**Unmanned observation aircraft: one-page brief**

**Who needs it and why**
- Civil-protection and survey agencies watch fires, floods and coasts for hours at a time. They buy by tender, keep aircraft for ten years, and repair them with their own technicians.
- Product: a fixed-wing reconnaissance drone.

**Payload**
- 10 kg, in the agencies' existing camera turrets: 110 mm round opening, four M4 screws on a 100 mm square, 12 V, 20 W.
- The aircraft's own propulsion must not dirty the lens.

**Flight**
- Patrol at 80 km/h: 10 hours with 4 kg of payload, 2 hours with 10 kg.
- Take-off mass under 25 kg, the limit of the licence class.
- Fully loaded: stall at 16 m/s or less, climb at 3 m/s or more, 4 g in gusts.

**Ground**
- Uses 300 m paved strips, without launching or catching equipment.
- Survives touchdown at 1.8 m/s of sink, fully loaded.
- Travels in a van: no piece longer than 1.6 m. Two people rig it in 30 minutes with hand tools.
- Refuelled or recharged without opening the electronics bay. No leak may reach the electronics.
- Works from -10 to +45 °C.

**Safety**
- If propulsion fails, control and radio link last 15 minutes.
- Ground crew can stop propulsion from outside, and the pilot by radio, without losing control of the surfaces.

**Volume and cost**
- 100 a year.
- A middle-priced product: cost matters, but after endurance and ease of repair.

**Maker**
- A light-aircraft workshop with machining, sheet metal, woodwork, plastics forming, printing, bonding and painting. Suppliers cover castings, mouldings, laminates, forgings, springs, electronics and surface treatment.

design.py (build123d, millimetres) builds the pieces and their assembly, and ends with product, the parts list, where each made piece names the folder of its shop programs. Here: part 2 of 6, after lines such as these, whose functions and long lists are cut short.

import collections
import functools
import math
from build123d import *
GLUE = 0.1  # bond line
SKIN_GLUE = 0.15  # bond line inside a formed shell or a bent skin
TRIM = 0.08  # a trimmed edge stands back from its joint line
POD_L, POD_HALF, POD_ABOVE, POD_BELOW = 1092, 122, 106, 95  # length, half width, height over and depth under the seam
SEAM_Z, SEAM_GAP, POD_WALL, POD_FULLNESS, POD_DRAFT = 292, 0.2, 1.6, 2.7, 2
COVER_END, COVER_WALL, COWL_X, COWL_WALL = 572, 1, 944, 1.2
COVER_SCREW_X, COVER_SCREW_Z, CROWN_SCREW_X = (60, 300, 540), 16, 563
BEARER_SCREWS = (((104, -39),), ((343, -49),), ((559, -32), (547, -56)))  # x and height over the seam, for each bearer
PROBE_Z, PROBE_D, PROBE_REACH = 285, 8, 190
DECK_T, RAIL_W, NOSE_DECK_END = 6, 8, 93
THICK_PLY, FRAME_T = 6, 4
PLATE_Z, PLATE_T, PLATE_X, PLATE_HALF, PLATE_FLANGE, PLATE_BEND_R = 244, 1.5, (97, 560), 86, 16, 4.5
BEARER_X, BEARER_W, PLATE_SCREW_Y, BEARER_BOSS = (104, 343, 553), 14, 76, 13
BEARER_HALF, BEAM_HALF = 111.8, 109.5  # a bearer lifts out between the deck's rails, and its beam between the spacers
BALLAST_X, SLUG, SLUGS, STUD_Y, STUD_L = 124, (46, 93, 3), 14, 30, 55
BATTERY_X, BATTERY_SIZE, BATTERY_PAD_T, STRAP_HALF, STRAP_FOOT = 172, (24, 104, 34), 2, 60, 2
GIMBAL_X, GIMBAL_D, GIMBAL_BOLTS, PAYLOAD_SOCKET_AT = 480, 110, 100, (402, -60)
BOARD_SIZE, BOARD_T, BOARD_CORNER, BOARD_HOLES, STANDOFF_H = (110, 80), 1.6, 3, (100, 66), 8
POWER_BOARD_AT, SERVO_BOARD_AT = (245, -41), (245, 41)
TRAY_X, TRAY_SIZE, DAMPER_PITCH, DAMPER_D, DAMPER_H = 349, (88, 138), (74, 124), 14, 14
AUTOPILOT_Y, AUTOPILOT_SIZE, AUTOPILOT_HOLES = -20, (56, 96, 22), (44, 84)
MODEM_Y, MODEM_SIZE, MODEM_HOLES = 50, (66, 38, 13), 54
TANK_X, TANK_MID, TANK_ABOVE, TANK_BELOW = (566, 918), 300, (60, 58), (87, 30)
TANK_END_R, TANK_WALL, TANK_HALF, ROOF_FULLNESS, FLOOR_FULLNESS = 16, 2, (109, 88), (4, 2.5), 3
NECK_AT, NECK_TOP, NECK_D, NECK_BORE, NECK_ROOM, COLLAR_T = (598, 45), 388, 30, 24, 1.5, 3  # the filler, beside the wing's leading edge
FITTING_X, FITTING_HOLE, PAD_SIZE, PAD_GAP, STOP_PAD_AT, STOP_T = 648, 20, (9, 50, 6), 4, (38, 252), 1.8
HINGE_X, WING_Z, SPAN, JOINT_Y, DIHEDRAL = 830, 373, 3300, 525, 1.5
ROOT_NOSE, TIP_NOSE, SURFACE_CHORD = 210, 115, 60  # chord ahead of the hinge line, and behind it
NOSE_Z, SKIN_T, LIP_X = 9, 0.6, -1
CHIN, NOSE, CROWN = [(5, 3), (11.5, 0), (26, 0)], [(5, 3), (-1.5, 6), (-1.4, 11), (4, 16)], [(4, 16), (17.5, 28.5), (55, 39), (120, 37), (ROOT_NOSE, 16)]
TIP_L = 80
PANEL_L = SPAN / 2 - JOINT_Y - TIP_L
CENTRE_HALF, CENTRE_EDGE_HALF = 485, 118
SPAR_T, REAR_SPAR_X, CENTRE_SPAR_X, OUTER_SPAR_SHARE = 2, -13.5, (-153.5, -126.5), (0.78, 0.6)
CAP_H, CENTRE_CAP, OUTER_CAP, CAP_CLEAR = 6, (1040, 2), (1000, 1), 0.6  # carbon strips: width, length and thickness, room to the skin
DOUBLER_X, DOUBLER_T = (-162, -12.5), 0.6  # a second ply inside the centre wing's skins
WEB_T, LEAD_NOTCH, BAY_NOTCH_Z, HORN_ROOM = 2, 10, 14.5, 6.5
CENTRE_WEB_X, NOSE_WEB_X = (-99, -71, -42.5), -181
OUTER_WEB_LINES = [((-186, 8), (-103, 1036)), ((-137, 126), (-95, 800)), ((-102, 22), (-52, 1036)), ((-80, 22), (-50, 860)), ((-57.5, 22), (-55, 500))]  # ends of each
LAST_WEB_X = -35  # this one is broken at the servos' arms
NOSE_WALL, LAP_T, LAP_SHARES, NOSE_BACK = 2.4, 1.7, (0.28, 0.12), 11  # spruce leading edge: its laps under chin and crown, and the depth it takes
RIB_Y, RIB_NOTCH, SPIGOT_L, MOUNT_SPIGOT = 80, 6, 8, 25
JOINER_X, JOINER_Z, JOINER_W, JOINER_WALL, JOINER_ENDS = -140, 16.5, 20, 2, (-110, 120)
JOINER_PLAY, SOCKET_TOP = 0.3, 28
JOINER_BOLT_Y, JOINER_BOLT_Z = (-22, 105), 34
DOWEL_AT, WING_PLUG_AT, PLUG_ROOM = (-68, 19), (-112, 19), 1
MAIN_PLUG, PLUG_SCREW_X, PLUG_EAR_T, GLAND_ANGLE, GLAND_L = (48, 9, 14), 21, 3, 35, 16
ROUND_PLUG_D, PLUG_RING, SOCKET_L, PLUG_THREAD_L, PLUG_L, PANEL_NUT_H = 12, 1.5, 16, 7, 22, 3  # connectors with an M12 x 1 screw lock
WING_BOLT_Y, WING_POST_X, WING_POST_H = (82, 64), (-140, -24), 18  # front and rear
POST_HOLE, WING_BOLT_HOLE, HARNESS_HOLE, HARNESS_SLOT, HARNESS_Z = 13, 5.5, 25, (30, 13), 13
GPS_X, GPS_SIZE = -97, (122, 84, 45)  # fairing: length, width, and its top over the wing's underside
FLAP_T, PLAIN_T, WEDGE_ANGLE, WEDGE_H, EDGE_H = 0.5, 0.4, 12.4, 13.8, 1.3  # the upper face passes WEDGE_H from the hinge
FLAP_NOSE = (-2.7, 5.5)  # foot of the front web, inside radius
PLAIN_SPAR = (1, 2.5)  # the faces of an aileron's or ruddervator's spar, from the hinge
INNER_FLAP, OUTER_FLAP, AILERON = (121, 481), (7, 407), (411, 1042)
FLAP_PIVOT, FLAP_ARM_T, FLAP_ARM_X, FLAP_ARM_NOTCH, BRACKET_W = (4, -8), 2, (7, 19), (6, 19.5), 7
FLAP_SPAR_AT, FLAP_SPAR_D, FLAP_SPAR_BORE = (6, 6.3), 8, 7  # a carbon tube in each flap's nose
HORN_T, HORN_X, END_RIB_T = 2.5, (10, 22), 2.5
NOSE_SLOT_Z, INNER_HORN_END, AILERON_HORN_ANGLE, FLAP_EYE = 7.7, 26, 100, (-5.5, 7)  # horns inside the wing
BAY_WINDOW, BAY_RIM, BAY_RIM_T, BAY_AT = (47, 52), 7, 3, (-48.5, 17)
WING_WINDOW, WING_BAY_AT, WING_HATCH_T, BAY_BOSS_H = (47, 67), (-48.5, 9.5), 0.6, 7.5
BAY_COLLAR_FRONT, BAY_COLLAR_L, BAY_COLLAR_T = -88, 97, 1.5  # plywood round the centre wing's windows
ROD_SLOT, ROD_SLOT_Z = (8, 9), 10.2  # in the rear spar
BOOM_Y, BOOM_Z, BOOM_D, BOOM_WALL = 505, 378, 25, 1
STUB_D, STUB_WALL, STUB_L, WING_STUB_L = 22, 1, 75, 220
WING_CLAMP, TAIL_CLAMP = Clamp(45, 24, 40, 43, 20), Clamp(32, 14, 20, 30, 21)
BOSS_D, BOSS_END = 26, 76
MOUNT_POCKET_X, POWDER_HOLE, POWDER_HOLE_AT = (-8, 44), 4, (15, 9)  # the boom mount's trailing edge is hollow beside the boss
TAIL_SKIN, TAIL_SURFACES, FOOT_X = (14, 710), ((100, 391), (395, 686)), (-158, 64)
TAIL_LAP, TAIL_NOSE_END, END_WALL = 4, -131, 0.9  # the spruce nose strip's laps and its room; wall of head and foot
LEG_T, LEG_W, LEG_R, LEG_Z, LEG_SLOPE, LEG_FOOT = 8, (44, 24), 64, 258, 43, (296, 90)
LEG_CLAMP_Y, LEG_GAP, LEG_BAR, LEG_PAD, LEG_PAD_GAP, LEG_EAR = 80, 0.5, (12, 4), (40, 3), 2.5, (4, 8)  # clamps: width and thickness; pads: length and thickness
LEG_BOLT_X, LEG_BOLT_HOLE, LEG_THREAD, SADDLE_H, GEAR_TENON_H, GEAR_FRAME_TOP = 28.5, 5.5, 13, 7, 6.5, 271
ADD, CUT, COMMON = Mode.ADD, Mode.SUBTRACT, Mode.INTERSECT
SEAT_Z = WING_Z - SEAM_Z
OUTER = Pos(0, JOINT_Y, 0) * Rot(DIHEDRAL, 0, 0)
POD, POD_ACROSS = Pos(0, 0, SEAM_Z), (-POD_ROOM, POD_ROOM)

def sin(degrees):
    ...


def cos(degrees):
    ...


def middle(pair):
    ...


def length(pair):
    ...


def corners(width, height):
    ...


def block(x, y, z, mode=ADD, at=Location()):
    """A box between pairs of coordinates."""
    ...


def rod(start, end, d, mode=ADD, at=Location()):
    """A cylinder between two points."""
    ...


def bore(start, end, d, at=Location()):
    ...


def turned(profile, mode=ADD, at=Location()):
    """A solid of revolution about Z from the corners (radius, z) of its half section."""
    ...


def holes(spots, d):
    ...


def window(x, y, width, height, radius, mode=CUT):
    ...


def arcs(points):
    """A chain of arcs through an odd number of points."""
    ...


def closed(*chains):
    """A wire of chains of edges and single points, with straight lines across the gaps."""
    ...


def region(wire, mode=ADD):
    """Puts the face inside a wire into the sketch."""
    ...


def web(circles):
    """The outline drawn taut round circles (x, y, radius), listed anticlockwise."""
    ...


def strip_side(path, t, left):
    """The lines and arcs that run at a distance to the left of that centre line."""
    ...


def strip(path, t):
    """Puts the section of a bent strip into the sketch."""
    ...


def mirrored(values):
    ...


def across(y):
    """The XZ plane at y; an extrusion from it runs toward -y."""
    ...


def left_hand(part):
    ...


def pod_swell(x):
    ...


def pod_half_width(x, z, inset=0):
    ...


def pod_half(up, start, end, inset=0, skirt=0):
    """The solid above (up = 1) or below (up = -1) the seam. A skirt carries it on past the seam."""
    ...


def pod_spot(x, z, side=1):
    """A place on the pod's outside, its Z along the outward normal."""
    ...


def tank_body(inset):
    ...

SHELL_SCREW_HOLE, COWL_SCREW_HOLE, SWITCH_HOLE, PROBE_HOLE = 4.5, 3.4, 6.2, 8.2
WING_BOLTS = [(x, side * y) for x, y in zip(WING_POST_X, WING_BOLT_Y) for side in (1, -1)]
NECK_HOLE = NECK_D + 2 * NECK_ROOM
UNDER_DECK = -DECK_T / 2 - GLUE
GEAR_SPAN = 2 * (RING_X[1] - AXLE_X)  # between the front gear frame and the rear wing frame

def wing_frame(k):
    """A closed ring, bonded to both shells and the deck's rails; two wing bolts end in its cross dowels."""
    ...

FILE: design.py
def make_front_wing_frame():
    """With 10 kg at the turret station and 4.5 g each of its bolts pulls 800 N: 30 MPa in the plywood, which breaks at 60."""
    return wing_frame(0)


def make_rear_gear_frame():
    """The rear wing frame: it also takes the saddles' tenons, and its lower bar cradles the tank."""
    return wing_frame(1)


def make_leg_clamp():
    """Its two bolts draw it up against the saddle's feet, metal to metal."""
    with BuildPart() as clamp:
        with BuildSketch():
            RectangleRounded(2 * LEG_BOLT_X + LEG_BAR[0], LEG_BAR[0], 2)
            holes([(side * LEG_BOLT_X, 0) for side in (1, -1)], LEG_BOLT_HOLE)
        extrude(amount=LEG_BAR[1])
    return clamp.part


def make_leg_pad():
    """Bonded to saddle or clamp, and squeezed by 17 %; the bow rocks on it as it springs."""
    with BuildPart() as pad:
        with BuildSketch():
            RectangleRounded(LEG_PAD[0], LEG_BAR[0], 1)
        extrude(amount=LEG_PAD[1])
    return pad.part


def saddle_blank():
    arch_x, arch_z, shoulder, end = LEG_W[0] / 2 + LEG_GAP, LEG_T + 2 * LEG_PAD_GAP, GEAR_SPAN / 2 - GLUE, GEAR_SPAN / 2 + FRAME_T
    half = [(arch_x, arch_z), (arch_x, 0), (end, 0), (end, GEAR_TENON_H), (shoulder, GEAR_TENON_H), (shoulder, GEAR_TENON_H + 2.5),
            (LEG_BOLT_X + 7, GEAR_TENON_H + 3.5), (LEG_BOLT_X + 4, arch_z + SADDLE_H - 1.5), (LEG_BOLT_X + 2, arch_z + SADDLE_H)]
    with BuildPart() as blank:
        with BuildSketch(Plane.XZ) as side:
            Polygon(*half, *((-x, z) for x, z in half[::-1]), align=None)
            fillet([v for v in side.vertices() if abs(v.Y - arch_z) < 0.01], 2)
        extrude(amount=LEG_BAR[0] / 2, both=True)
    return blank.part


def make_gear_saddle():
    """A bridge over the bow, tenoned into both gear frames and tapped M5. The bow carries its bending across the pod itself.
    A landing on one wheel brings a saddle 1560 N: 270 MPa in it, and 16 MPa on the plywood."""
    with BuildPart() as saddle:
        add(saddle_blank())
        for side in (1, -1):
            bore((side * LEG_BOLT_X, 0, 0), (side * LEG_BOLT_X, 0, LEG_THREAD), 5)
            bore((side * LEG_BOLT_X, 0, 0), (side * LEG_BOLT_X, 0, LEG_THREAD + 3), 4.2)
    return saddle.part


def make_tank_pad():
    """Squeezed by a third: two hold the tank down, three lengthwise."""
    with BuildPart() as pad:
        with BuildSketch():
            RectangleRounded(*PAD_SIZE[:2], 2)
        extrude(amount=PAD_SIZE[2])
    return pad.part


def make_neck_collar():
    """Stretched over the filler neck and pressed down by the wing fairing, it covers the neck's slot: spilt fuel stays outside."""
    wide, front = NECK_D + 12, FAIRING_WALL_X + 0.5 - NECK_AT[0]
    with BuildPart() as collar:
        with BuildSketch():
            Circle(wide / 2)
            window(front / 2, 0, -front, wide, 1, ADD)
            holes([(0, 0)], NECK_D - 0.4)
        extrude(amount=COLLAR_T)
    return collar.part


def cover_lug(x, stand_back):
    """Its origin is the head of the cover's screw; X points out of the pod."""
    tilt = Rot(0, math.degrees(math.acos(Plane(pod_spot(x, COVER_SCREW_Z)).z_dir.Z)), 0)
    with BuildPart() as lug:
        rod((0, 0, -stand_back), (0, 0, -11), 11, at=tilt)
        block((-10, -stand_back - 0.5), (-5, 5), (DECK_T / 2 + GLUE - COVER_SCREW_Z, -3))
        bore((0, 0, 0), (0, 0, -12), 5, tilt)
    return lug.part


NOSE_LUG_BACK, SIDE_LUG_BACK = COVER_WALL + 0.4, COVER_WALL + 0.2


def make_nose_lug():
    return cover_lug(COVER_SCREW_X[0], NOSE_LUG_BACK)


def make_side_lug():
    return cover_lug(COVER_SCREW_X[1], SIDE_LUG_BACK)


def make_probe_socket():
    with BuildPart() as socket:
        block((6, 20), (-9, 9), (-6, SEAM_Z - PROBE_Z + UNDER_DECK))
        block((6, 20), (-14, 14), (1, SEAM_Z - PROBE_Z + UNDER_DECK))
        bore((0, 0, 0), (30, 0, 0), PROBE_D + 0.1)
        block((0, 30), (-2.5, 2.5), (0, 10), CUT)
    return socket.part


def bearer(k):
    """Carries the payload plate, and is screwed to the shell from outside. The rear one has a wall that is the tank's front stop."""
    x, top = BEARER_X[k], PLATE_Z - SEAM_Z
    wide, stop = (x - BEARER_W / 2, x + BEARER_W / 2), TANK_X[0] - PAD_GAP
    reach, whole = ((-half - pod_swell(x), half + pod_swell(x)) for half in (BEAM_HALF, BEARER_HALF))
    with BuildPart() as beam:
        block((x - 1, x + 1), reach, (top - 16, top - 1))
        block(wide, reach, (top - 2, top))
        for side in (1, -1):
            rod((x, side * PLATE_SCREW_Y, top - 10), (x, side * PLATE_SCREW_Y, top), 8)
            bore((x, side * PLATE_SCREW_Y, top - 9), (x, side * PLATE_SCREW_Y, top), 2.3)
            for screw_x, z in BEARER_SCREWS[k]:
                face, back = (SPACER_SEAT, 14) if (screw_x, z) == SPACED_SCREW else (0, 11)
                rod((0, 0, -face), (0, 0, -back), BEARER_BOSS, at=pod_spot(screw_x, z, side))
                if z > top + 8:
                    block((screw_x - 6, screw_x + 1), [side * (pod_half_width(screw_x, z) - depth) for depth in (back, face + 2)], (top - 1, z))
        if k == 2:
            block((stop - STOP_T, stop), (-PLATE_HALF - 2, PLATE_HALF + 2), (top - 8, top + PLATE_FLANGE + 1))
            block((x, stop), (-PLATE_HALF - 2, PLATE_HALF + 2), (top - 2, top))
        add(pod_half(-1, x - 25, x + 25, POD_WALL + SKIN_GLUE), mode=COMMON)
        block((x - 25, x + 25), whole, (-POD_BELOW, 0), COMMON)
        for screw_x, z in BEARER_SCREWS[k]:
            for side in (1, -1):
                bore((0, 0, 0), (0, 0, -15 if (screw_x, z) == SPACED_SCREW else -9.5), 5, pod_spot(screw_x, z, side))
    return beam.part


SPACED_SCREW, SPACER_SEAT = BEARER_SCREWS[2][0], 7.5  # the rear bearer's upper screws, and how far under their heads its bosses begin


def make_bearer_spacer():
    """Bonded inside the shell, under the rear bearer's upper screws. Its origin is the screw's head."""
    with BuildPart() as spacer:
        rod((0, 0, -POD_WALL - SKIN_GLUE), (0, 0, -SPACER_SEAT), BEARER_BOSS - 3)
        bore((0, 0, 0), (0, 0, -SPACER_SEAT), SHELL_SCREW_HOLE)
    return spacer.part


def make_front_bearer():
    return bearer(0)


def make_middle_bearer():
    return bearer(1)


def make_rear_bearer():
    return bearer(2)


STANDOFF_SPOTS = [(x + dx, y + dy) for x, y in (POWER_BOARD_AT, SERVO_BOARD_AT) for dx, dy in corners(*BOARD_HOLES)]
DAMPER_SPOTS = [(TRAY_X + x, y) for x, y in corners(*DAMPER_PITCH)]
PLATE_SCREWS = [(x, side * PLATE_SCREW_Y) for x in BEARER_X for side in (1, -1)]
STRAP_SCREWS = [(BATTERY_X, side * STRAP_HALF) for side in (1, -1)]
STUD_SPOTS = [(BALLAST_X, side * STUD_Y) for side in (1, -1)]
GIMBAL_SPOTS = [(GIMBAL_X + x, y) for x, y in corners(GIMBAL_BOLTS, GIMBAL_BOLTS)]
STANDOFF_HOLE = 4.2
CLINCH = {3: (4.2, 6.3, 1.5), 4: (5.4, 7.9, 2), 5: (6.4, 8.7, 2)}  # self-clinching nuts: hole, body and its height
CLINCH_SPOTS = {3: STRAP_SCREWS, 4: GIMBAL_SPOTS, 5: STUD_SPOTS}


PLATE_PATH = [(-PLATE_HALF, PLATE_FLANGE), (-PLATE_HALF, PLATE_T / 2, PLATE_BEND_R), (PLATE_HALF, PLATE_T / 2, PLATE_BEND_R), (PLATE_HALF, PLATE_FLANGE)]


def make_payload_plate():
    """A channel: its flanges carry the payload to the bearers. Its own X lies across the aircraft."""
    with BuildPart() as plate:
        with BuildSketch(across(-PLATE_X[0])):
            strip(PLATE_PATH, PLATE_T)
        extrude(amount=length(PLATE_X))
        with BuildSketch(Plane((0, 0, 0), x_dir=(0, -1, 0), z_dir=(0, 0, 1))):
            with Locations((GIMBAL_X, 0)):
                Circle(GIMBAL_D / 2)
            window(TRAY_X + 8, 0, 100, 104, 12, ADD)
            window(BATTERY_X, 0, 12, 84, 5, ADD)
            window(BALLAST_X + 5, 0, 40, 42, 6, ADD)
            for side in (1, -1):
                window(BALLAST_X + 7, side * 57, 44, 30, 6, ADD)
            for x, y in (POWER_BOARD_AT, SERVO_BOARD_AT):
                window(x, math.copysign(38, y), 84, 62, 8, ADD)
            for spots, d in ((PLATE_SCREWS + DAMPER_SPOTS, 3.4), (STANDOFF_SPOTS, STANDOFF_HOLE), *((CLINCH_SPOTS[size], CLINCH[size][0]) for size in CLINCH)):
                with Locations(*spots):
                    Circle(d / 2)
        extrude(amount=PLATE_T, mode=CUT)
    return plate.part


def make_ballast_slug():
    """0.1 kg. The whole stack trims the aircraft without payload; slugs are taken off as the load grows."""
    with BuildPart() as slug:
        with BuildSketch():
            RectangleRounded(*SLUG[:2], 4)
            holes([(0, side * STUD_Y) for side in (1, -1)], 5.5)
        extrude(amount=SLUG[2])
    return slug.part


TRAY_SCREWS = [(x, AUTOPILOT_Y + y) for x, y in corners(*AUTOPILOT_HOLES)] + [(x, MODEM_Y) for x in (-MODEM_HOLES / 2, MODEM_HOLES / 2)]


def make_avionics_tray():
    with BuildPart() as tray:
        with BuildSketch():
            RectangleRounded(*TRAY_SIZE, 8)
            holes(corners(*DAMPER_PITCH) + TRAY_SCREWS, 3.4)
            window(0, AUTOPILOT_Y, 66, 68, 8)
            window(0, MODEM_Y - 4, 40, 32, 8)
        extrude(amount=PLATE_T)
    return tray.part


def make_battery_pad():
    with BuildPart() as pad:
        with BuildSketch():
            RectangleRounded(*BATTERY_SIZE[:2], 3)
        extrude(amount=BATTERY_PAD_T)
    return pad.part


def make_battery_strap():
    """Two screws from above free it and the battery."""
    wide, long, high = *BATTERY_SIZE[:2], BATTERY_SIZE[2] + BATTERY_PAD_T
    with BuildPart() as strap:
        block((-wide / 2 - 2, wide / 2 + 2), (-long / 2 - 2, long / 2 + 2), (0, high + 2))
        block((-8, 8), (-STRAP_HALF - 5, STRAP_HALF + 5), (0, STRAP_FOOT))
        for side in (1, -1):
            block((side * 6, side * 8), (-STRAP_HALF - 5, STRAP_HALF + 5), (0, 8))
        block((-wide / 2 - 0.1, wide / 2 + 0.1), (-long / 2 - 0.1, long / 2 + 0.1), (0, high), CUT)
        block((-wide, wide), (8 - long / 2, long / 2 - 8), (5, high - 1), CUT)
        block((5 - wide / 2, wide / 2 - 5), (8 - long / 2, long / 2 - 8), (0, high + 2), CUT)
        for side in (1, -1):
            bore((0, side * STRAP_HALF, 0), (0, side * STRAP_HALF, STRAP_FOOT), 3.4)
    return strap.part


def circuit_board():
    with BuildPart() as board:
        with BuildSketch():
            RectangleRounded(*BOARD_SIZE, BOARD_CORNER)
            holes(corners(*BOARD_HOLES), 3.2)
        extrude(amount=BOARD_T)
    return board.part


def make_power_board():
    return circuit_board()


def make_servo_board():
    return circuit_board()


def tank_with_neck(inset):
    with BuildPart() as solid:
        add(tank_body(inset))
        rod((*NECK_AT, TANK_ABOVE[0] - 25), (*NECK_AT, NECK_TOP - TANK_MID - inset), NECK_D - 2 * inset)
        fillet(solid.edges(Select.NEW), 2 + inset)
    return solid.part


def make_fuel_tank():
    """6.6 litres, filled from outside; both its openings are in the roof. With wing, payload plate and two bearers off, it slides forward and lifts out."""
    roof = TANK_ABOVE[0]
    with BuildPart() as tank:
        add(tank_with_neck(0))
        add(tank_with_neck(TANK_WALL), mode=CUT)
        bore((*NECK_AT, roof), (*NECK_AT, NECK_TOP - TANK_MID), NECK_BORE)
        bore((FITTING_X, 0, roof - 5), (FITTING_X, 0, roof + 1), FITTING_HOLE)
    return tank.part


# The wing's shape

def wing_nose(y):
    """Chord ahead of the hinge line, y along the outer panel."""
    return ROOT_NOSE + (TIP_NOSE - ROOT_NOSE) * y / PANEL_L


def on_curve(poles, u, inset):
    """A point so far to the right of a Bezier curve."""
    points = [complex(*pole) for pole in poles]
    while len(points) > 2:
        points = [a + (b - a) * u for a, b in zip(points, points[1:])]
    way = points[1] - points[0]
    point = points[0] + way * (u - 1j * inset / abs(way))
    return point.real, point.imag


def crown_point(y, u, inset=0):
    """(X, Z) on the upper skin: u runs from 0 at its front edge to 1 at the hinge line."""
    (x0, z0), nose = CROWN[0], wing_nose(y)
    size = (nose - x0) / (ROOT_NOSE - x0)
    return on_curve([(x0 + (x - x0) * size - nose, z0 + (z - z0) * size) for x, z in CROWN], u, inset)


def nose_point(y, u, inset=0):
    """(X, Z) on the leading edge: u runs from 0 at the lower skin to 1 at the upper."""
    return on_curve([(x - wing_nose(y), z) for x, z in NOSE], u, inset)


def chin_point(y, u, inset=0):
    """(X, Z) on the lower skin: u runs from 0 at its front edge to 1 where the flat begins."""
    return on_curve([(x - wing_nose(y), z) for x, z in CHIN], u, -inset)


def height_on(point, y, x, inset, last):
    shares = [0, last]
    for _ in range(32):
        shares[point(y, middle(shares), inset)[0] > x] = middle(shares)
    return point(y, middle(shares), inset)[1]


def crown_height(y, x, inset=0):
    return height_on(crown_point, y, x, inset, 1.1)


def chin_height(y, x, inset=0):
    return height_on(chin_point, y, x, inset, 1)


def wing_curve(point, y, at, inset=0, back=False, shape=lambda x, z: (x, z)):
    """The crown, the nose or the chin of station y as an edge in the plane Y = at."""
    shares = [k / 12 for k in range(13)]
    points = [point(y, u, inset) for u in shares]
    if point is crown_point:
        points[-1] = (0, crown_height(y, 0, inset))
    points = [Vector(x, at, z) for x, z in (shape(*p) for p in points)]
    if back:
        return [Edge.make_spline(points[::-1], parameters=[1 - u for u in shares[::-1]])]
    return [Edge.make_spline(points, parameters=shares)]


def wedge_height(x, less=0):
    """The upper face of a control surface."""
    return (WEDGE_H - less - x * sin(WEDGE_ANGLE)) / cos(WEDGE_ANGLE)


def wing_section(y, at, inset=0, whole=False, shape=lambda x, z: (x, z)):
    """Round the wing ahead of the hinge line, or round the whole chord."""
    rear = [(SURFACE_CHORD, EDGE_H), (SURFACE_CHORD, 0)] if whole else [(0, inset)]
    return closed(*(wing_curve(point, y, at, inset, shape=shape) for point in (nose_point, crown_point)), *((x, at, z) for x, z in (shape(*p) for p in rear)), wing_curve(chin_point, y, at, inset, True, shape))


def upper_skin(stations):
    """Three-ply birch with its grain at 45 degrees, as are all the skins."""
    sections = [closed(wing_curve(crown_point, y, at), wing_curve(crown_point, y, at, SKIN_T, True)) for y, at in stations]
    add(Solid.make_loft(sections, True))


def lower_skin(stations):
    sections = [closed(wing_curve(chin_point, y, at), (LIP_X, at, 0), (LIP_X, at, SKIN_T), wing_curve(chin_point, y, at, SKIN_T, True)) for y, at in stations]
    add(Solid.make_loft(sections, True))


def bay_screws(size):
    return corners(size[0] + BAY_RIM, size[1] + BAY_RIM)


BAY_SCREW_HOLE, BAY_CORNER = 2.5, 3

CENTRE_BAYS = [(WING_BAY_AT[0], side * (middle(INNER_FLAP) - WING_BAY_AT[1])) for side in (1, -1)]
OUTER_BAYS = [(WING_BAY_AT[0], middle(span) - WING_BAY_AT[1]) for span in (OUTER_FLAP, AILERON)]
TAIL_BAYS = [(BAY_AT[0], middle(span) + BAY_AT[1]) for span in TAIL_SURFACES]
GPS_LEAD_AT, GPS_LEAD_HOLE = (GPS_X - 13, 28), 6
CENTRE_UPPER_HOLES = [(*spot, POST_HOLE) for spot in WING_BOLTS] + [(*GPS_LEAD_AT, GPS_LEAD_HOLE), (4 - ROOT_NOSE, 0, HARNESS_HOLE)]  # the harness leaves under the fairing
CENTRE_STATIONS = [(0, TRIM - CENTRE_HALF), (0, CENTRE_HALF - TRIM)]
OUTER_STATIONS = [(0.2, 0.2), (PANEL_L - TRIM, PANEL_L - TRIM)]
INSIDE = SKIN_T + SKIN_GLUE
CLEAR_INSIDE = INSIDE + 0.3  # what is not bonded to the upper skin stays clear of it
DOUBLED = INSIDE + DOUBLER_T + GLUE
COLLARED = DOUBLED + BAY_COLLAR_T + GLUE


def servo_bays(bays, size=WING_WINDOW):
    with BuildSketch() as windows:
        for x, y in bays:
            window(x, y, *size, BAY_CORNER, ADD)
            with Locations(*((x + dx, y + dy) for dx, dy in bay_screws(size))):
                Circle(BAY_SCREW_HOLE / 2)
    extrude(windows.sketch, amount=2, both=True, mode=CUT)


def make_centre_upper_skin():
    with BuildPart() as skin:
        upper_skin(CENTRE_STATIONS)
        for x, y, d in CENTRE_UPPER_HOLES:
            bore((x, y, 0), (x, y, 40), d)
    return skin.part


def make_centre_lower_skin():
    with BuildPart() as skin:
        lower_skin(CENTRE_STATIONS)
        servo_bays(CENTRE_BAYS)
        for x, y in WING_BOLTS:
            bore((x, y, -1), (x, y, 3), WING_BOLT_HOLE)
    return skin.part


def make_right_upper_skin():
    with BuildPart() as skin:
        upper_skin(OUTER_STATIONS)
        bore((JOINER_X, JOINER_BOLT_Y[1], 10), (JOINER_X, JOINER_BOLT_Y[1], 40), POST_HOLE)
    return skin.part


def make_left_upper_skin():
    return left_hand(make_right_upper_skin())


def make_right_lower_skin():
    with BuildPart() as skin:
        lower_skin(OUTER_STATIONS)
        servo_bays(OUTER_BAYS)
    return skin.part


def make_left_lower_skin():
    return left_hand(make_right_lower_skin())


# Spars, ribs and what stiffens the skins

def spar_top(y, x, inset=INSIDE, t=SPAR_T):
    return min(crown_height(y, x + side * t / 2, inset) for side in (-1, 1))


def crown_slope(x, inset):
    return crown_height(0, x + 0.5, inset) - crown_height(0, x - 0.5, inset)


def doubler_path():
    """Straights that touch the crown, with the largest arcs between them."""
    inset = INSIDE + DOUBLER_T / 2
    lines = [(x, crown_height(0, x, inset), crown_slope(x, inset)) for x in (DOUBLER_X[0], -150, -128, -96, -58, DOUBLER_X[1])]
    path = [lines[0][:2]]
    for (x0, z0, a), (x1, z1, b) in zip(lines, lines[1:]):
        x = (z1 - z0 + a * x0 - b * x1) / (a - b)
        radius = (min(x - x0, x1 - x) - 1) / math.tan((math.atan(a) - math.atan(b)) / 2)
        path.append((x, z0 + a * (x - x0), 10 * math.floor(radius / 10)))
    return path + [lines[-1][:2]]


def rolled_doubler():
    with BuildPart() as sheet:
        with BuildSketch(Plane.XZ):
            strip(doubler_path(), DOUBLER_T)
        extrude(amount=CENTRE_HALF - GLUE, both=True)
    return sheet.part


DOUBLER_HOLES = [(x, y, d + 0.5) for x, y, d in CENTRE_UPPER_HOLES[:-1]]


def make_upper_doubler():
    """With the lower one, the skins and the spars it is the box that carries the tail's moment to the wing bolts."""
    with BuildPart() as sheet:
        add(rolled_doubler())
        for x, y, d in DOUBLER_HOLES:
            bore((0, 0, -2), (0, 0, 2), d, Pos(x, y, crown_height(0, x, INSIDE)) * Rot(0, -math.degrees(math.atan(crown_slope(x, INSIDE))), 0))
    return sheet.part


def make_lower_doubler():
    with BuildPart() as sheet:
        with BuildSketch(Plane.XY.offset(INSIDE)):
            with Locations((middle(DOUBLER_X), 0)):
                Rectangle(length(DOUBLER_X), 2 * (CENTRE_HALF - GLUE))
            holes(WING_BOLTS, WING_BOLT_HOLE)
        extrude(amount=DOUBLER_T)
        servo_bays(CENTRE_BAYS)
    return sheet.part


def make_bay_collar():
    """Bonded on the lower doubler and against the rear spar, its grain at 45 degrees: it leads the box's shear round a servo's window."""
    chord = (BAY_COLLAR_FRONT, BOX_X[1])
    with BuildPart() as collar:
        with BuildSketch():
            window(middle(chord), 0, length(chord), BAY_COLLAR_L, BAY_CORNER, ADD)
        extrude(amount=BAY_COLLAR_T)
        servo_bays([(WING_BAY_AT[0], 0)])
    return collar.part


def nose_strip_section():
    """Round in front, rebated for both skins and coved behind. X runs aft from the leading edge."""
    def at(point, u, inset):
        x, z = point(0, u, inset) if point is not crown_point else crown_point(PANEL_L, u, inset)
        return x + wing_nose(PANEL_L if point is crown_point else 0), z

    def lap(point, share):
        return [*(at(point, share * f, INSIDE) for f in (0.5, 1)), at(point, share, INSIDE + LAP_T)]
    face = [at(nose_point, 0.01 + 0.98 * k / 8, 0) for k in range(9)]
    cove = [at(nose_point, u, NOSE_WALL) for u in (1, 0.75, 0.5, 0.25, 0)]
    return closed(arcs(face), at(nose_point, 0.99, INSIDE), *lap(crown_point, LAP_SHARES[1]), arcs(cove), *lap(chin_point, LAP_SHARES[0])[::-1], at(nose_point, 0.01, INSIDE))


def moulding(section, long):
    """It lies along its own Y, about its middle."""
    with BuildPart() as part:
        with BuildSketch(Plane.XZ):
            region(section)
        extrude(amount=long / 2, both=True)
    return part.part


CENTRE_STRIP_Y, OUTER_STRIP_Y = (HARNESS_HOLE / 2 + 1.5, CENTRE_HALF - GLUE), (0.8, PANEL_L - 1.2)
NOSE_SWEEP = math.degrees(math.atan((ROOT_NOSE - TIP_NOSE) / PANEL_L))
OUTER_STRIP_L = length(OUTER_STRIP_Y) / cos(NOSE_SWEEP)


def make_centre_nose_strip():
    """One on each side of the harness."""
    return moulding(nose_strip_section(), length(CENTRE_STRIP_Y))


def make_outer_nose_strip():
    return moulding(nose_strip_section(), OUTER_STRIP_L)


BALL_W = 4
ROD_BESIDE = HORN_T / 2 + BALL_W / 2


def centre_spar(x, harness):
    """Its grain runs at 45 degrees, as in all the spars: at 4.5 g it is sheared by 13 MPa beside a joiner, half of what it bears."""
    half, top = CENTRE_HALF - GLUE, spar_top(0, x, DOUBLED)
    with BuildPart() as spar:
        with BuildSketch(Plane.YZ):
            Polygon((-half, DOUBLED), (half, DOUBLED), (half, top), (-half, top), align=None)
            if harness:
                window(0, HARNESS_Z + 2, *HARNESS_SLOT, 6)
            else:
                for side in (1, -1):
                    window(side * (middle(INNER_FLAP) + ROD_BESIDE), ROD_SLOT_Z, *ROD_SLOT, 1.5)
        extrude(amount=SPAR_T / 2, both=True)
    return spar.part


def make_centre_front_spar():
    return centre_spar(CENTRE_SPAR_X[0], True)


def make_centre_main_spar():
    return centre_spar(CENTRE_SPAR_X[1], True)


def make_centre_rear_spar():
    return centre_spar(REAR_SPAR_X, False)


ROOT_RIB_END = 0.2 + THICK_PLY
SPAR_Y = (ROOT_RIB_END + 0.2, PANEL_L - SPIGOT_L - 0.2)
OUTER_SPARS = [[(-share * wing_nose(y), y) for y in SPAR_Y] for share in OUTER_SPAR_SHARE] + [[(REAR_SPAR_X, y) for y in SPAR_Y]]


def outer_spar(k):
    """It lies along its own X, from the root rib to the tip."""
    root, tip = OUTER_SPARS[k]
    long = math.dist(root, tip)
    tops = [(long * f, spar_top(root[1] + (tip[1] - root[1]) * f, root[0] + (tip[0] - root[0]) * f)) for f in (1, 0.5, 0)]
    with BuildPart() as spar:
        with BuildSketch(Plane.XZ):
            Polygon((0, INSIDE), (long, INSIDE), *tops, align=None)
            if k < 2:
                for x in range((200, 440)[k], 1000, 80):
                    window(x, 15 - x / 180, 56, 12 - x / 200, 3)
            if k == 2:
                for span in (OUTER_FLAP, AILERON):
                    window(middle(span) + ROD_BESIDE - SPAR_Y[0], ROD_SLOT_Z, *ROD_SLOT, 1.5)
        extrude(amount=SPAR_T / 2, both=True)
    return spar.part


def make_outer_front_spar():
    return outer_spar(0)


def make_outer_main_spar():
    return outer_spar(1)


def make_outer_rear_spar():
    return outer_spar(2)


def spar_cap(long, t):
    with BuildPart() as cap:
        block((0, long), (-t / 2, t / 2), (-CAP_H / 2, CAP_H / 2))
    return cap.part


def make_centre_spar_cap():
    """Bonded flat on a doubler and by its edge to a spar; it runs alongside both joiners' sleeves and on into the boom mounts."""
    return spar_cap(*CENTRE_CAP)


def centre_cap_seats():
    """Where the lower and the upper strip begin, ahead of the front spar and behind the main spar."""
    inset, start, seats = DOUBLED + CENTRE_CAP[1] / 2, -CENTRE_CAP[0] / 2, []
    for x, way in zip(CENTRE_SPAR_X, (-1, 1)):
        x += way * (SPAR_T / 2 + GLUE + CAP_H / 2)
        seats.append(Location(Plane((x, start, inset), x_dir=(0, 1, 0), z_dir=(1, 0, 0))))
        x += way * abs(crown_slope(x, inset)) * CENTRE_CAP[1] / 2  # the upper strip leans with the crown
        seats.append(Location(Plane((x, start, crown_height(0, x, inset)), x_dir=(0, 1, 0), z_dir=(1, 0, crown_slope(x, inset)))))
    return seats


def make_outer_spar_cap():
    return spar_cap(*OUTER_CAP)


SERVO_LEAD_Y = 66  # a servo's lead crosses the webs so far inboard of its horn
BOX_X = (CENTRE_SPAR_X[1] + SPAR_T / 2 + GLUE, REAR_SPAR_X - SPAR_T / 2 - GLUE)


def foam_web(ends, centre=False):
    """Rigid foam, bonded to both skins. It lies along its own X, and is notched for the servos' leads, frames and collars."""
    (x0, y0), (x1, y1) = ends
    long, inset = math.dist(*ends), DOUBLED if centre and x0 > DOUBLER_X[0] else INSIDE
    stations = [(long * f, x0 + (x1 - x0) * f, 0 if centre else y0 + (y1 - y0) * f) for f in (0, 0.5, 1)]
    horns = [(side * middle(INNER_FLAP), side) for side in (1, -1)] if centre else [(middle(OUTER_FLAP), 1), (middle(AILERON), 1)]
    with BuildPart() as part:
        with BuildSketch(Plane.XZ):
            Polygon(*((along, chin_height(y, x - WEB_T / 2, inset)) for along, x, y in stations[::2]), *((along, spar_top(y, x, inset, WEB_T)) for along, x, y in stations[::-1]), align=None)
            for horn, way in horns:
                x, lead, bay = x0 + (x1 - x0) * (horn - y0) / (y1 - y0), horn - way * SERVO_LEAD_Y - y0, horn - way * WING_BAY_AT[1] - y0
                if -OUTER_SPAR_SHARE[1] * wing_nose(0 if centre else horn) < x < WING_BAY_AT[0]:
                    window(lead, 0, LEAD_NOTCH, 2 * LEAD_NOTCH + 2, 3)
                if abs(x - WING_BAY_AT[0]) < (WING_WINDOW[0] + WEB_T) / 2 + BAY_RIM:
                    window(bay, 0, WING_WINDOW[1] + 2 * BAY_RIM + 2, 2 * BAY_NOTCH_Z, 3)
                    if centre:
                        window(bay, 0, BAY_COLLAR_L + 1, 2 * COLLARED, 0.1)
                    if x < WING_BAY_AT[0]:
                        window(lead + way * LEAD_NOTCH, 0, 3 * LEAD_NOTCH, 2 * LEAD_NOTCH + 2, 3)
            for rib in (RIB_Y, -RIB_Y) if centre and x0 in CENTRE_WEB_X else ():
                window(rib - y0, 0, THICK_PLY + 2 * GLUE, 2 * (spar_top(0, x0, inset, WEB_T) - RIB_NOTCH), 0.1)
        extrude(amount=WEB_T / 2, both=True)
    return part.part


WEB_HALF = CENTRE_HALF - MOUNT_SPIGOT - 2 * GLUE
CENTRE_WEBS = {word: ((x, start), (x, end)) for word, x, start, end in (
    ("nose", NOSE_WEB_X, HARNESS_HOLE, WEB_HALF), ("front", CENTRE_WEB_X[0], -WEB_HALF, WEB_HALF), ("middle", CENTRE_WEB_X[1], -WEB_HALF, WEB_HALF),
    ("rear", CENTRE_WEB_X[2], HORN_ROOM - middle(INNER_FLAP), middle(INNER_FLAP) - HORN_ROOM), ("end", CENTRE_WEB_X[2], middle(INNER_FLAP) + HORN_ROOM, WEB_HALF))}
LAST_WEB_Y = [(OUTER_WEB_LINES[2][0][1], middle(OUTER_FLAP) - HORN_ROOM), (middle(OUTER_FLAP) + HORN_ROOM, middle(AILERON) - HORN_ROOM), (middle(AILERON) + HORN_ROOM, OUTER_WEB_LINES[2][1][1])]
OUTER_WEBS = dict(zip(("nose", "spar", "front", "middle", "rear", "root", "flap", "tip"), OUTER_WEB_LINES + [[(LAST_WEB_X, y) for y in span] for span in LAST_WEB_Y]))


def make_centre_nose_web():
    return foam_web(CENTRE_WEBS["nose"], True)


def make_centre_front_web():
    """The webs halve into the ribs. No panel between them is wider than 27 mm: at 4.5 g the crown is strained by 0.3 % at most, and would buckle at 0.55 %."""
    return foam_web(CENTRE_WEBS["front"], True)


def make_centre_middle_web():
    return foam_web(CENTRE_WEBS["middle"], True)


def make_centre_rear_web():
    return foam_web(CENTRE_WEBS["rear"], True)


def make_centre_end_web():
    return foam_web(CENTRE_WEBS["end"], True)


def make_outer_nose_web():
    return foam_web(OUTER_WEBS["nose"])


def make_outer_spar_web():
    return foam_web(OUTER_WEBS["spar"])


def make_outer_front_web():
    """The webs leave no panel wider than 21 mm at the root and 26 mm further out.
    At 4.5 g the crown is strained by 0.32 % at the root and would buckle at 0.58 %; further out, by 0.13 % and at 0.42 %."""
    return foam_web(OUTER_WEBS["front"])


def make_outer_middle_web():
    return foam_web(OUTER_WEBS["middle"])


def make_outer_rear_web():
    return foam_web(OUTER_WEBS["rear"])


def make_outer_root_web():
    return foam_web(OUTER_WEBS["root"])


def make_outer_flap_web():
    return foam_web(OUTER_WEBS["flap"])


def make_outer_tip_web():
    return foam_web(OUTER_WEBS["tip"])


def make_centre_rib():
    """Beside the wing bolts, bonded all round: it hands the box's torque to the spars, and spaces them and the webs."""
    front, rear = BOX_X
    stations = [rear + (front - rear) * k / 8 for k in range(9)]
    with BuildPart() as rib:
        with BuildSketch(Plane.XZ):
            region(closed((front, DOUBLED), (rear, DOUBLED), arcs([(x, crown_height(0, x, DOUBLED + 0.05)) for x in stations])))
            with Locations((front, DOUBLED), (front, spar_top(0, CENTRE_SPAR_X[1], DOUBLED))):
                Rectangle(2 * (CAP_H + 0.3), 2 * (CENTRE_CAP[1] + 0.5), mode=CUT)
            with Locations(*((x, spar_top(0, x, DOUBLED, WEB_T)) for x in CENTRE_WEB_X)):
                Rectangle(WEB_T + 2 * GLUE, 2 * (RIB_NOTCH + GLUE), mode=CUT)
            holes([(-111, HARNESS_Z + 1)], 15)
            holes([(middle(CENTRE_WEB_X[:2]), HARNESS_Z + 1)], 14)
        extrude(amount=THICK_PLY / 2, both=True)
    return rib.part


def make_root_rib():
    y = ROOT_RIB_END
    crown = [crown_point(y, 0.12 + 0.87 * k / 12, INSIDE + 0.05) for k in range(13)]
    chin = [chin_point(y, 1 - 0.6 * k / 4, INSIDE + 0.05) for k in range(5)]
    with BuildPart() as rib:
        with BuildSketch(Plane.XZ):
            region(closed(arcs(crown), (crown[-1][0] - 8, crown[-1][1] - 1), (crown[-1][0] - 8, INSIDE + 0.05), arcs(chin)))
            with Locations((JOINER_X, JOINER_Z)):
                Rectangle(JOINER_W + JOINER_PLAY, JOINER_W + JOINER_PLAY, mode=CUT)
            holes([WING_PLUG_AT], ROUND_PLUG_D + 2 * (PLUG_RING + PLUG_ROOM))
            holes([DOWEL_AT], 6 + GLUE)
        extrude(amount=THICK_PLY / 2, both=True)
    return rib.part


def joiner_way(start, end, mouth, at=Location()):
    """The square hole, with a lead-in at its mouth."""
    half = (JOINER_W + JOINER_PLAY) / 2
    block((JOINER_X - half, JOINER_X + half), (start, end), (JOINER_Z - half, JOINER_Z + half), CUT, at)
    inward = math.copysign(0.8, middle((start, end)) - mouth)
    squares = [Wire.make_polygon([(JOINER_X + a * size, y, JOINER_Z + b * size) for a, b in ((1, 1), (-1, 1), (-1, -1), (1, -1))]) for y, size in ((mouth, half + 0.6), (mouth + inward, half))]
    add(at * Solid.make_loft(squares, True), mode=CUT)


def joiner_bolt_seat(y, at=Location()):
    rod((JOINER_X, y, SOCKET_TOP - 1), (JOINER_X, y, JOINER_BOLT_Z), 11, at=at)
    bore((JOINER_X, y, JOINER_Z), (JOINER_X, y, JOINER_BOLT_Z), 5.5, at)


def make_right_joiner_socket():
    """A sleeve with cheeks, bonded between the front and main spars; its spine carries the upper skin."""
    start, end = ROOT_RIB_END + GLUE, JOINER_ENDS[1] + 2.5
    half = (JOINER_W + JOINER_PLAY) / 2 + 1.4
    with BuildPart() as socket:
        block((JOINER_X - half, JOINER_X + half), (start, end), (JOINER_Z - half, SOCKET_TOP))
        for near, far in ((start, start + 10), (middle((start, end)) - 2, middle((start, end)) + 2), (end - 10, end)):
            front, main = ([(-share * wing_nose(y) + side * (SPAR_T / 2 + GLUE), y) for y in (near, far)] for share, side in zip(OUTER_SPAR_SHARE, (1, -1)))
            with BuildSketch(Plane.XY.offset(INSIDE)):
                Polygon(front[0], main[0], main[1], front[1], align=None)
            extrude(amount=SOCKET_TOP - INSIDE - 1)
        with BuildSketch(Plane.YZ.offset(JOINER_X)):
            spine = (start, JOINER_BOLT_Y[1] - POST_HOLE / 2)
            Polygon(*((y, SOCKET_TOP - 1) for y in spine), *((y, spar_top(y, JOINER_X)) for y in spine[::-1]), align=None)
        extrude(amount=SPAR_T / 2, both=True)
        joiner_bolt_seat(JOINER_BOLT_Y[1])
        joiner_way(0, JOINER_ENDS[1] + 0.5, start)
    return socket.part


def make_left_joiner_socket():
    return left_hand(make_right_joiner_socket())


def make_joiner():
    """Square tube, meant to bend in a crash. It lies along its own X."""
    with BuildPart() as joiner:
        with BuildSketch(Plane.YZ.offset(JOINER_ENDS[0])):
            RectangleRounded(JOINER_W, JOINER_W, 1)
            Rectangle(JOINER_W - 2 * JOINER_WALL, JOINER_W - 2 * JOINER_WALL, mode=CUT)
        extrude(amount=length(JOINER_ENDS))
        for x in JOINER_BOLT_Y:
            bore((x, 0, 0), (x, 0, JOINER_W), 5.5)
    return joiner.part


JOINER_NUT = (12, 15.875)  # cut from 5/8 in square bar


def make_joiner_nut():
    with BuildPart() as nut:
        Box(JOINER_NUT[0], JOINER_NUT[1], JOINER_NUT[1])
        Hole(2.5)
    return nut.part


def wing_post(reach, flanges):
    """Takes the clamping load of a wing bolt, and is bonded to the spars beside it."""
    high = WING_POST_H
    with BuildPart() as post:
        rod((0, 0, DOUBLED), (0, 0, high), 12)
        block(reach, (-2, 2), (DOUBLED, high - 1))
        block(reach, (-9, 9), (DOUBLED, DOUBLED + 2))
        for x in flanges:
            block((x, x - math.copysign(1.5, x)), (-11.5, 11.5), (DOUBLED, high - 1))
        bore((0, 0, 0), (0, 0, high), WING_BOLT_HOLE)
    return post.part


def make_front_wing_post():
    reach = (CENTRE_SPAR_X[0] + SPAR_T / 2 + GLUE - WING_POST_X[0], CENTRE_SPAR_X[1] - SPAR_T / 2 - GLUE - WING_POST_X[0])
    return wing_post(reach, reach)


def make_rear_wing_post():
    reach = (-10, BOX_X[1] - WING_POST_X[1])
    return wing_post(reach, reach[1:])


# Ends and fairings of the wing

STUB_X = (BOSS_END + WING_CLAMP.stub - WING_STUB_L, BOSS_END + WING_CLAMP.stub)
ALONG_X = Rot(0, 90, 0)


def make_right_boom_mount():
    """Ends the centre wing: it holds the boom's stub, the joiner, the dowel and a socket. The stub runs on to the main spar and bears the boom's moment;
    a web over it, and a spigot and a sleeve bonded between the doublers, hand that and the joiner's to the wing's box. The carbon strips are bonded in beside the joiner."""
    z, inner = BOOM_Z - WING_Z, CENTRE_HALF
    boom = Pos(0, BOOM_Y, z) * ALONG_X
    boss = [(0, STUB_X[0] - 50), (5, STUB_X[0] - 50), (BOSS_D / 2, STUB_X[0] - 2), (BOSS_D / 2, BOSS_END), (0, BOSS_END)]
    sleeve, sleeve_end = (CENTRE_SPAR_X[0] + SPAR_T / 2 + GLUE, CENTRE_SPAR_X[1] - SPAR_T / 2 - GLUE), JOINT_Y + JOINER_ENDS[0] - 2.5
    spigot = (BOX_X[0] + CAP_H + 0.3, BOX_X[1])

    def within(inset, x, y):
        with BuildPart() as part:
            extrude(Face(wing_section(0, y[0], inset)), amount=length(y), dir=(0, 1, 0))
            block(x, y, (0, 40), COMMON)
        return part.part
    with BuildPart() as hollow:
        add(within(INSIDE + 0.5, (-ROOT_NOSE, CENTRE_SPAR_X[0] - SPAR_T / 2), (inner - 1, JOINT_Y - 2.5)))
        add(within(INSIDE + 0.7, (CENTRE_SPAR_X[1] + SPAR_T / 2, spigot[1] - 1.5), (inner + 3, JOINT_Y - 2.5)))
        add(within(DOUBLED + 1.3, (spigot[0] + 1.5, spigot[1] - 1.5), (inner - MOUNT_SPIGOT - 1, inner + 4)))
        with BuildSketch(across(inner + 1.5)):
            Polygon(*((x, INSIDE + 0.7) for x in MOUNT_POCKET_X), *((x, wedge_height(x, 0.7)) for x in MOUNT_POCKET_X[::-1]), align=None)
        extrude(amount=inner + 1.5 - (JOINT_Y - 2))
        for y in mirrored(POWDER_HOLE_AT[:1]):
            rod((spigot[1] - 2, BOOM_Y + y, POWDER_HOLE_AT[1]), (MOUNT_POCKET_X[0] + 1, BOOM_Y + y, POWDER_HOLE_AT[1]), POWDER_HOLE)
        turned([(0, STUB_X[0] - 2), (BOSS_D / 2 - 0.2, STUB_X[0] - 2), (BOSS_D / 2 - 0.2, BOSS_END), (0, BOSS_END)], CUT, boom)
        block((STUB_X[0] - 2, 5), (BOOM_Y - 1.2, BOOM_Y + 1.2), (0, 40), CUT)
        bore((DOWEL_AT[0], -15, DOWEL_AT[1]), (DOWEL_AT[0], 0, DOWEL_AT[1]), 11, OUTER)
        bore((WING_PLUG_AT[0], -8, WING_PLUG_AT[1]), (WING_PLUG_AT[0], 0, WING_PLUG_AT[1]), ROUND_PLUG_D + 4, OUTER)
    with BuildPart() as mount:
        extrude(Face(wing_section(0, inner, whole=True)), amount=JOINT_Y - inner + 1, dir=(0, 1, 0))
        block((-250, 100), (0, 10), (-20, 50), CUT, OUTER)
        turned(boss, at=boom)
        add(within(DOUBLED + 0.05, sleeve, (sleeve_end, inner + 1)))
        add(within(DOUBLED + 0.05, spigot, (inner - MOUNT_SPIGOT, inner + 1)))
        joiner_bolt_seat(JOINER_BOLT_Y[0], OUTER)
        add(hollow.part, mode=CUT)
        joiner_way(JOINER_ENDS[0] - 0.5, 1, 0, OUTER)
        block((JOINER_X - 9.5, JOINER_X + 9.5), (sleeve_end - 1, inner), (SOCKET_TOP - 1, SOCKET_TOP + 2), CUT)
        for seat in centre_cap_seats():
            block((0, CENTRE_CAP[0] + 1), *((-size / 2 - GLUE, size / 2 + GLUE) for size in (CENTRE_CAP[1], CAP_H)), CUT, seat)
        turned([(0, STUB_X[0] - 6), (7, STUB_X[0] - 6), (7, STUB_X[0]), (STUB_D / 2 + GLUE, STUB_X[0]),
                (STUB_D / 2 + GLUE, BOSS_END - 0.5), (STUB_D / 2 + 0.6, BOSS_END), (0, BOSS_END)], CUT, boom)
        turned([(0, -14), (3.1, -14), (3.1, -0.8), (3.9, 0), (0, 0)], CUT, OUTER * Pos(DOWEL_AT[0], 0, DOWEL_AT[1]) * Rot(-90, 0, 0))
        bore((0, -SOCKET_L - 1, 0), (0, 1, 0), ROUND_PLUG_D + 2 * GLUE, OUTER * Pos(WING_PLUG_AT[0], 0, WING_PLUG_AT[1]))
    return mount.part


def make_left_boom_mount():
    return left_hand(make_right_boom_mount())


def make_right_wing_tip():
    """The leading edge sweeps round to the straight trailing edge."""
    def shrink(angle):
        size = 0.3 + 0.7 * cos(angle)
        return lambda x, z: (SURFACE_CHORD + (x - SURFACE_CHORD) * size, z * size ** 1.5 + 5 * (1 - size))

    def room(angle, y, inset, rear=-2):
        outline = [point(PANEL_L, u, inset) for point, shares in ((chin_point, (1, 0.4)), (nose_point, (0.1, 0.5, 0.9)), (crown_point, (0.15, 0.32, 0.5, 0.67, 0.82, 0.94))) for u in shares]
        outline += [(rear - 4 * inset, wedge_height(max(rear - 4 * inset, 0), inset)), (rear - 4 * inset, inset)]
        return Wire.make_polygon([(x, y, z) for x, z in (shrink(angle)(*p) for p in outline)])
    with BuildPart() as tip:
        add(Solid.make_loft([wing_section(PANEL_L, PANEL_L + TIP_L * sin(angle) / sin(80), 0, True, shrink(angle)) for angle in (0, 12, 24, 36, 48, 60, 70, 80)]))
        extrude(Face(wing_section(PANEL_L, PANEL_L - SPIGOT_L, INSIDE)), amount=SPIGOT_L, dir=(0, 1, 0))
        extrude(Face(room(0, PANEL_L - SPIGOT_L, INSIDE + 1, 7)), amount=SPIGOT_L + 2, dir=(0, 1, 0), mode=CUT)
        block((REAR_SPAR_X + SPAR_T / 2, 5), (PANEL_L - SPIGOT_L, PANEL_L - 1.5), (0, 30), CUT)
        block((-TIP_NOSE - 1, NOSE_BACK - TIP_NOSE), (PANEL_L - SPIGOT_L, PANEL_L), (0, 30), CUT)
        add(Solid.make_loft([room(angle, PANEL_L + 1.2 + (TIP_L - 3) * sin(angle) / sin(80), inset, 44) for angle, inset in ((0, 0.9), (14, 1), (28, 1.15), (42, 1.45), (55, 2), (66, 2.8))], True), mode=CUT)
    return tip.part


def make_left_wing_tip():
    return left_hand(make_right_wing_tip())


def make_centre_trailing_edge():
    """The fixed piece between the inner flaps."""
    front, top, wall = REAR_SPAR_X + SPAR_T / 2 + GLUE, crown_height(0, 0), END_WALL
    with BuildPart() as edge:
        with BuildSketch(Plane.XZ):
            Polygon((front, INSIDE), (0.2, INSIDE), (0.2, 0.2), (SURFACE_CHORD, 0.2), (SURFACE_CHORD, EDGE_H), (0.2, top), (0.2, top - CLEAR_INSIDE), (front, top - CLEAR_INSIDE), align=None)
        extrude(amount=CENTRE_EDGE_HALF, both=True)
        with BuildSketch(Plane.XZ):
            Polygon((front, INSIDE + wall), (1.2, INSIDE + wall), (1.2, 0.2 + wall), (SURFACE_CHORD - 4, 0.2 + wall), (1.2, top - 0.3 - wall), (1.2, top - CLEAR_INSIDE - wall), (front, top - CLEAR_INSIDE - wall), align=None)
        extrude(amount=CENTRE_EDGE_HALF - 1.2, both=True, mode=CUT)
    return edge.part


FAIRING_END = 680
FAIRING_WALL_X = COVER_END + 2.3


def make_wing_fairing():
    """Carries the pod's back over the leading edge. Its front wall holds the wing's socket; a tongue takes the cover's top screw.
    On the right, a well goes round the filler neck and stands on its collar"""
    wing = Pos(HINGE_X, 0, SEAT_Z)
    with BuildPart() as room:
        add(pod_half(1, FAIRING_WALL_X, FAIRING_END + 5, 1.2, 2))
        bore((*NECK_AT, SEAT_Z + COLLAR_T - 0.3), (*NECK_AT, 130), NECK_HOLE + 3)
    with BuildPart() as fairing:
        add(pod_half(1, COVER_END + 0.3, FAIRING_END))
        add(room.part, mode=CUT)
        block((500, 700), POD_ACROSS, (-5, SEAT_Z + 0.2), CUT)
        bore((*NECK_AT, SEAT_Z), (*NECK_AT, 130), NECK_HOLE)
        extrude(wing * Face(wing_section(0, -130, -GLUE)), amount=260, dir=(0, 1, 0), mode=CUT)
        block((HINGE_X - ROOT_NOSE - 0.3, 700), (-130, 130), (0, SEAT_Z + NOSE_Z + 0.3), CUT)
        block((HINGE_X - ROOT_NOSE + 25, 700), (-130, 130), (0, 130), CUT)
        block((CROWN_SCREW_X - 6, COVER_END + 1), (-6, 6), (POD_ABOVE - 9, POD_ABOVE - SIDE_LUG_BACK))
        bore((CROWN_SCREW_X, 0, POD_ABOVE - 10), (CROWN_SCREW_X, 0, POD_ABOVE), 5)
        wide, high = (MAIN_PLUG[0] + GLUE) / 2, (MAIN_PLUG[1] + GLUE) / 2
        block((COVER_END - 1, COVER_END + 5), (-wide, wide), (-high, high), CUT, Pos(0, 0, SEAT_Z + FAIRING_PLUG_Z))
        bore((COVER_END - 1, GPS_LEAD_Y, SEAT_Z + FAIRING_PLUG_Z), (COVER_END + 5, GPS_LEAD_Y, SEAT_Z + FAIRING_PLUG_Z), 9)
    return fairing.part


FAIRING_PLUG_Z, GPS_LEAD_Y = 9, -36


def make_gps_fairing():
    long, wide, top = GPS_SIZE

    def dome(inset):
        rows = ((20, 1), (top - 12, 0.99), (top - 6, 0.94), (top - 2, 0.84), (top - inset, 0.66))
        return Solid.make_loft([Wire([Edge.make_ellipse(long / 2 * size - inset, wide / 2 * size - inset, Plane((GPS_X, 0, z - (inset if z < top - inset else 0))))]) for z, size in rows])
    with BuildPart() as fairing:
        add(dome(0))
        add(dome(1.2), mode=CUT)
        extrude(Face(wing_section(0, -60, -GLUE)), amount=120, dir=(0, 1, 0), mode=CUT)
        block((GPS_X - 18, GPS_X + 18), (-18, 18), (top - 2, top - 0.6))
    return fairing.part


# Control surfaces. A flap is one sheet, folded hot round its nose; an aileron or a ruddervator is two plywood faces on a spar. All are bonded at the trailing edge.

def flap_path():
    (foot, radius), half = FLAP_NOSE, FLAP_T / 2
    web_l = WEDGE_H - half - foot * sin(WEDGE_ANGLE) - half * cos(WEDGE_ANGLE)
    end = (WEDGE_H - half - (3 * half + GLUE) * cos(WEDGE_ANGLE)) / sin(WEDGE_ANGLE)
    return [(SURFACE_CHORD, half), (foot, half, radius), (foot + web_l * sin(WEDGE_ANGLE), half + web_l * cos(WEDGE_ANGLE), radius), (end, wedge_height(end, half))]


HORN_SLOT = (-HORN_T / 2 - GLUE, HORN_T / 2 + GLUE)


def flap(long):
    """Its horn is dropped in from above and reaches forward over the nose."""
    with BuildPart() as surface:
        with BuildSketch(Plane.XZ):
            strip(flap_path(), FLAP_T)
        extrude(amount=long / 2, both=True)
        block((-10, INNER_HORN_END + GLUE), HORN_SLOT, (NOSE_SLOT_Z, 20), CUT)
        for side in (1, -1):
            block(FLAP_ARM_NOTCH, (side * (long / 2 - FLAP_ARM_T - GLUE), side * long), (-1, 1), CUT)
    return surface.part


def make_inner_flap():
    return flap(length(INNER_FLAP))


def make_outer_flap():
    return flap(length(OUTER_FLAP))


def flap_spar(span):
    """It carries the rod's pull from the horn to both arms. It is bonded in the horn alone, and slides in the arms as the flap shrinks and swells"""
    with BuildPart() as spar:
        with BuildSketch(Plane.XZ):
            with Locations(FLAP_SPAR_AT):
                Circle(FLAP_SPAR_D / 2)
                Circle(FLAP_SPAR_BORE / 2, mode=CUT)
        extrude(amount=length(span) / 2, both=True)
    return spar.part


def make_inner_flap_spar():
    return flap_spar(INNER_FLAP)


def make_outer_flap_spar():
    return flap_spar(OUTER_FLAP)


WEDGE = Rot(0, WEDGE_ANGLE, 0)  # its XY is parallel to a surface's upper face
PLAIN_INSIDE = PLAIN_T + GLUE
AILERON_Y, RUDDERVATOR_Y = ((-length(span) / 2, length(span) / 2) for span in (AILERON, TAIL_SURFACES[0]))


def make_aileron():
    """Its lower face, on which it is built."""
    with BuildPart() as face:
        block((PLAIN_SPAR[0], SURFACE_CHORD), AILERON_Y, (0, PLAIN_T))
    return face.part


def make_ruddervator():
    """Its inner face, on which it is built; the horn stands out through it."""
    with BuildPart() as face:
        block((PLAIN_SPAR[0], SURFACE_CHORD), RUDDERVATOR_Y, (0, PLAIN_T))
        block((HORN_X[0] - GLUE, HORN_X[1] + GLUE), HORN_SLOT, (-1, 1), CUT)
    return face.part

def plain_upper_skin(span):
    with BuildPart() as skin:
        block((PLAIN_SPAR[0], (SURFACE_CHORD - WEDGE_H * sin(WEDGE_ANGLE)) / cos(WEDGE_ANGLE)), span, (WEDGE_H - PLAIN_T, WEDGE_H), at=WEDGE)
    return skin.part


def make_aileron_upper_skin():
    return plain_upper_skin(AILERON_Y)


def make_ruddervator_upper_skin():
    return plain_upper_skin(RUDDERVATOR_Y)


def plain_spar(span, notched):
    """It stands square to the upper face."""
    with BuildPart() as spar:
        block(PLAIN_SPAR, span, ((PLAIN_INSIDE + PLAIN_SPAR[1] * sin(WEDGE_ANGLE)) / cos(WEDGE_ANGLE), WEDGE_H - PLAIN_INSIDE), at=WEDGE)
        if notched:
            block((0, 5), HORN_SLOT, (NOSE_SLOT_Z, WEDGE_H), CUT, WEDGE)
    return spar.part


def make_aileron_spar():
    """Notched for the horn."""
    return plain_spar(AILERON_Y, True)


def make_ruddervator_spar():
    return plain_spar(RUDDERVATOR_Y, False)


def make_end_rib():
    front, end = PLAIN_SPAR[1] + GLUE, SURFACE_CHORD - 10
    foot, top = (front + PLAIN_INSIDE * sin(WEDGE_ANGLE)) / cos(WEDGE_ANGLE), front * cos(WEDGE_ANGLE) + (WEDGE_H - PLAIN_INSIDE) * sin(WEDGE_ANGLE)
    with BuildPart() as rib:
        with BuildSketch(Plane.XZ):
            Polygon((foot, PLAIN_INSIDE), (end, PLAIN_INSIDE), *((x, wedge_height(x, PLAIN_INSIDE)) for x in (end, top)), align=None)
        extrude(amount=END_RIB_T / 2, both=True)
    return rib.part


def make_flap_arm():
    """Closes the flap's end and reaches down to its pivot."""
    path, end = flap_path(), SURFACE_CHORD - 10
    with BuildPart() as arm:
        with BuildSketch(Plane.XZ):
            region(closed(strip_side([(end, path[0][1]), *path[1:3], (end, wedge_height(end, FLAP_T / 2))], FLAP_T, -FLAP_T / 2 - GLUE)))
            web([(*FLAP_PIVOT, 3.5), (FLAP_ARM_X[1] - 2.5, 2, 2), (FLAP_ARM_X[0] + 3.5, 2, 2)])
            holes([FLAP_PIVOT], 3.05)
            holes([FLAP_SPAR_AT], FLAP_SPAR_D + 2 * GLUE)
            holes([(25, 4.5)], 3)
        extrude(amount=FLAP_ARM_T / 2, both=True)
    return arm.part
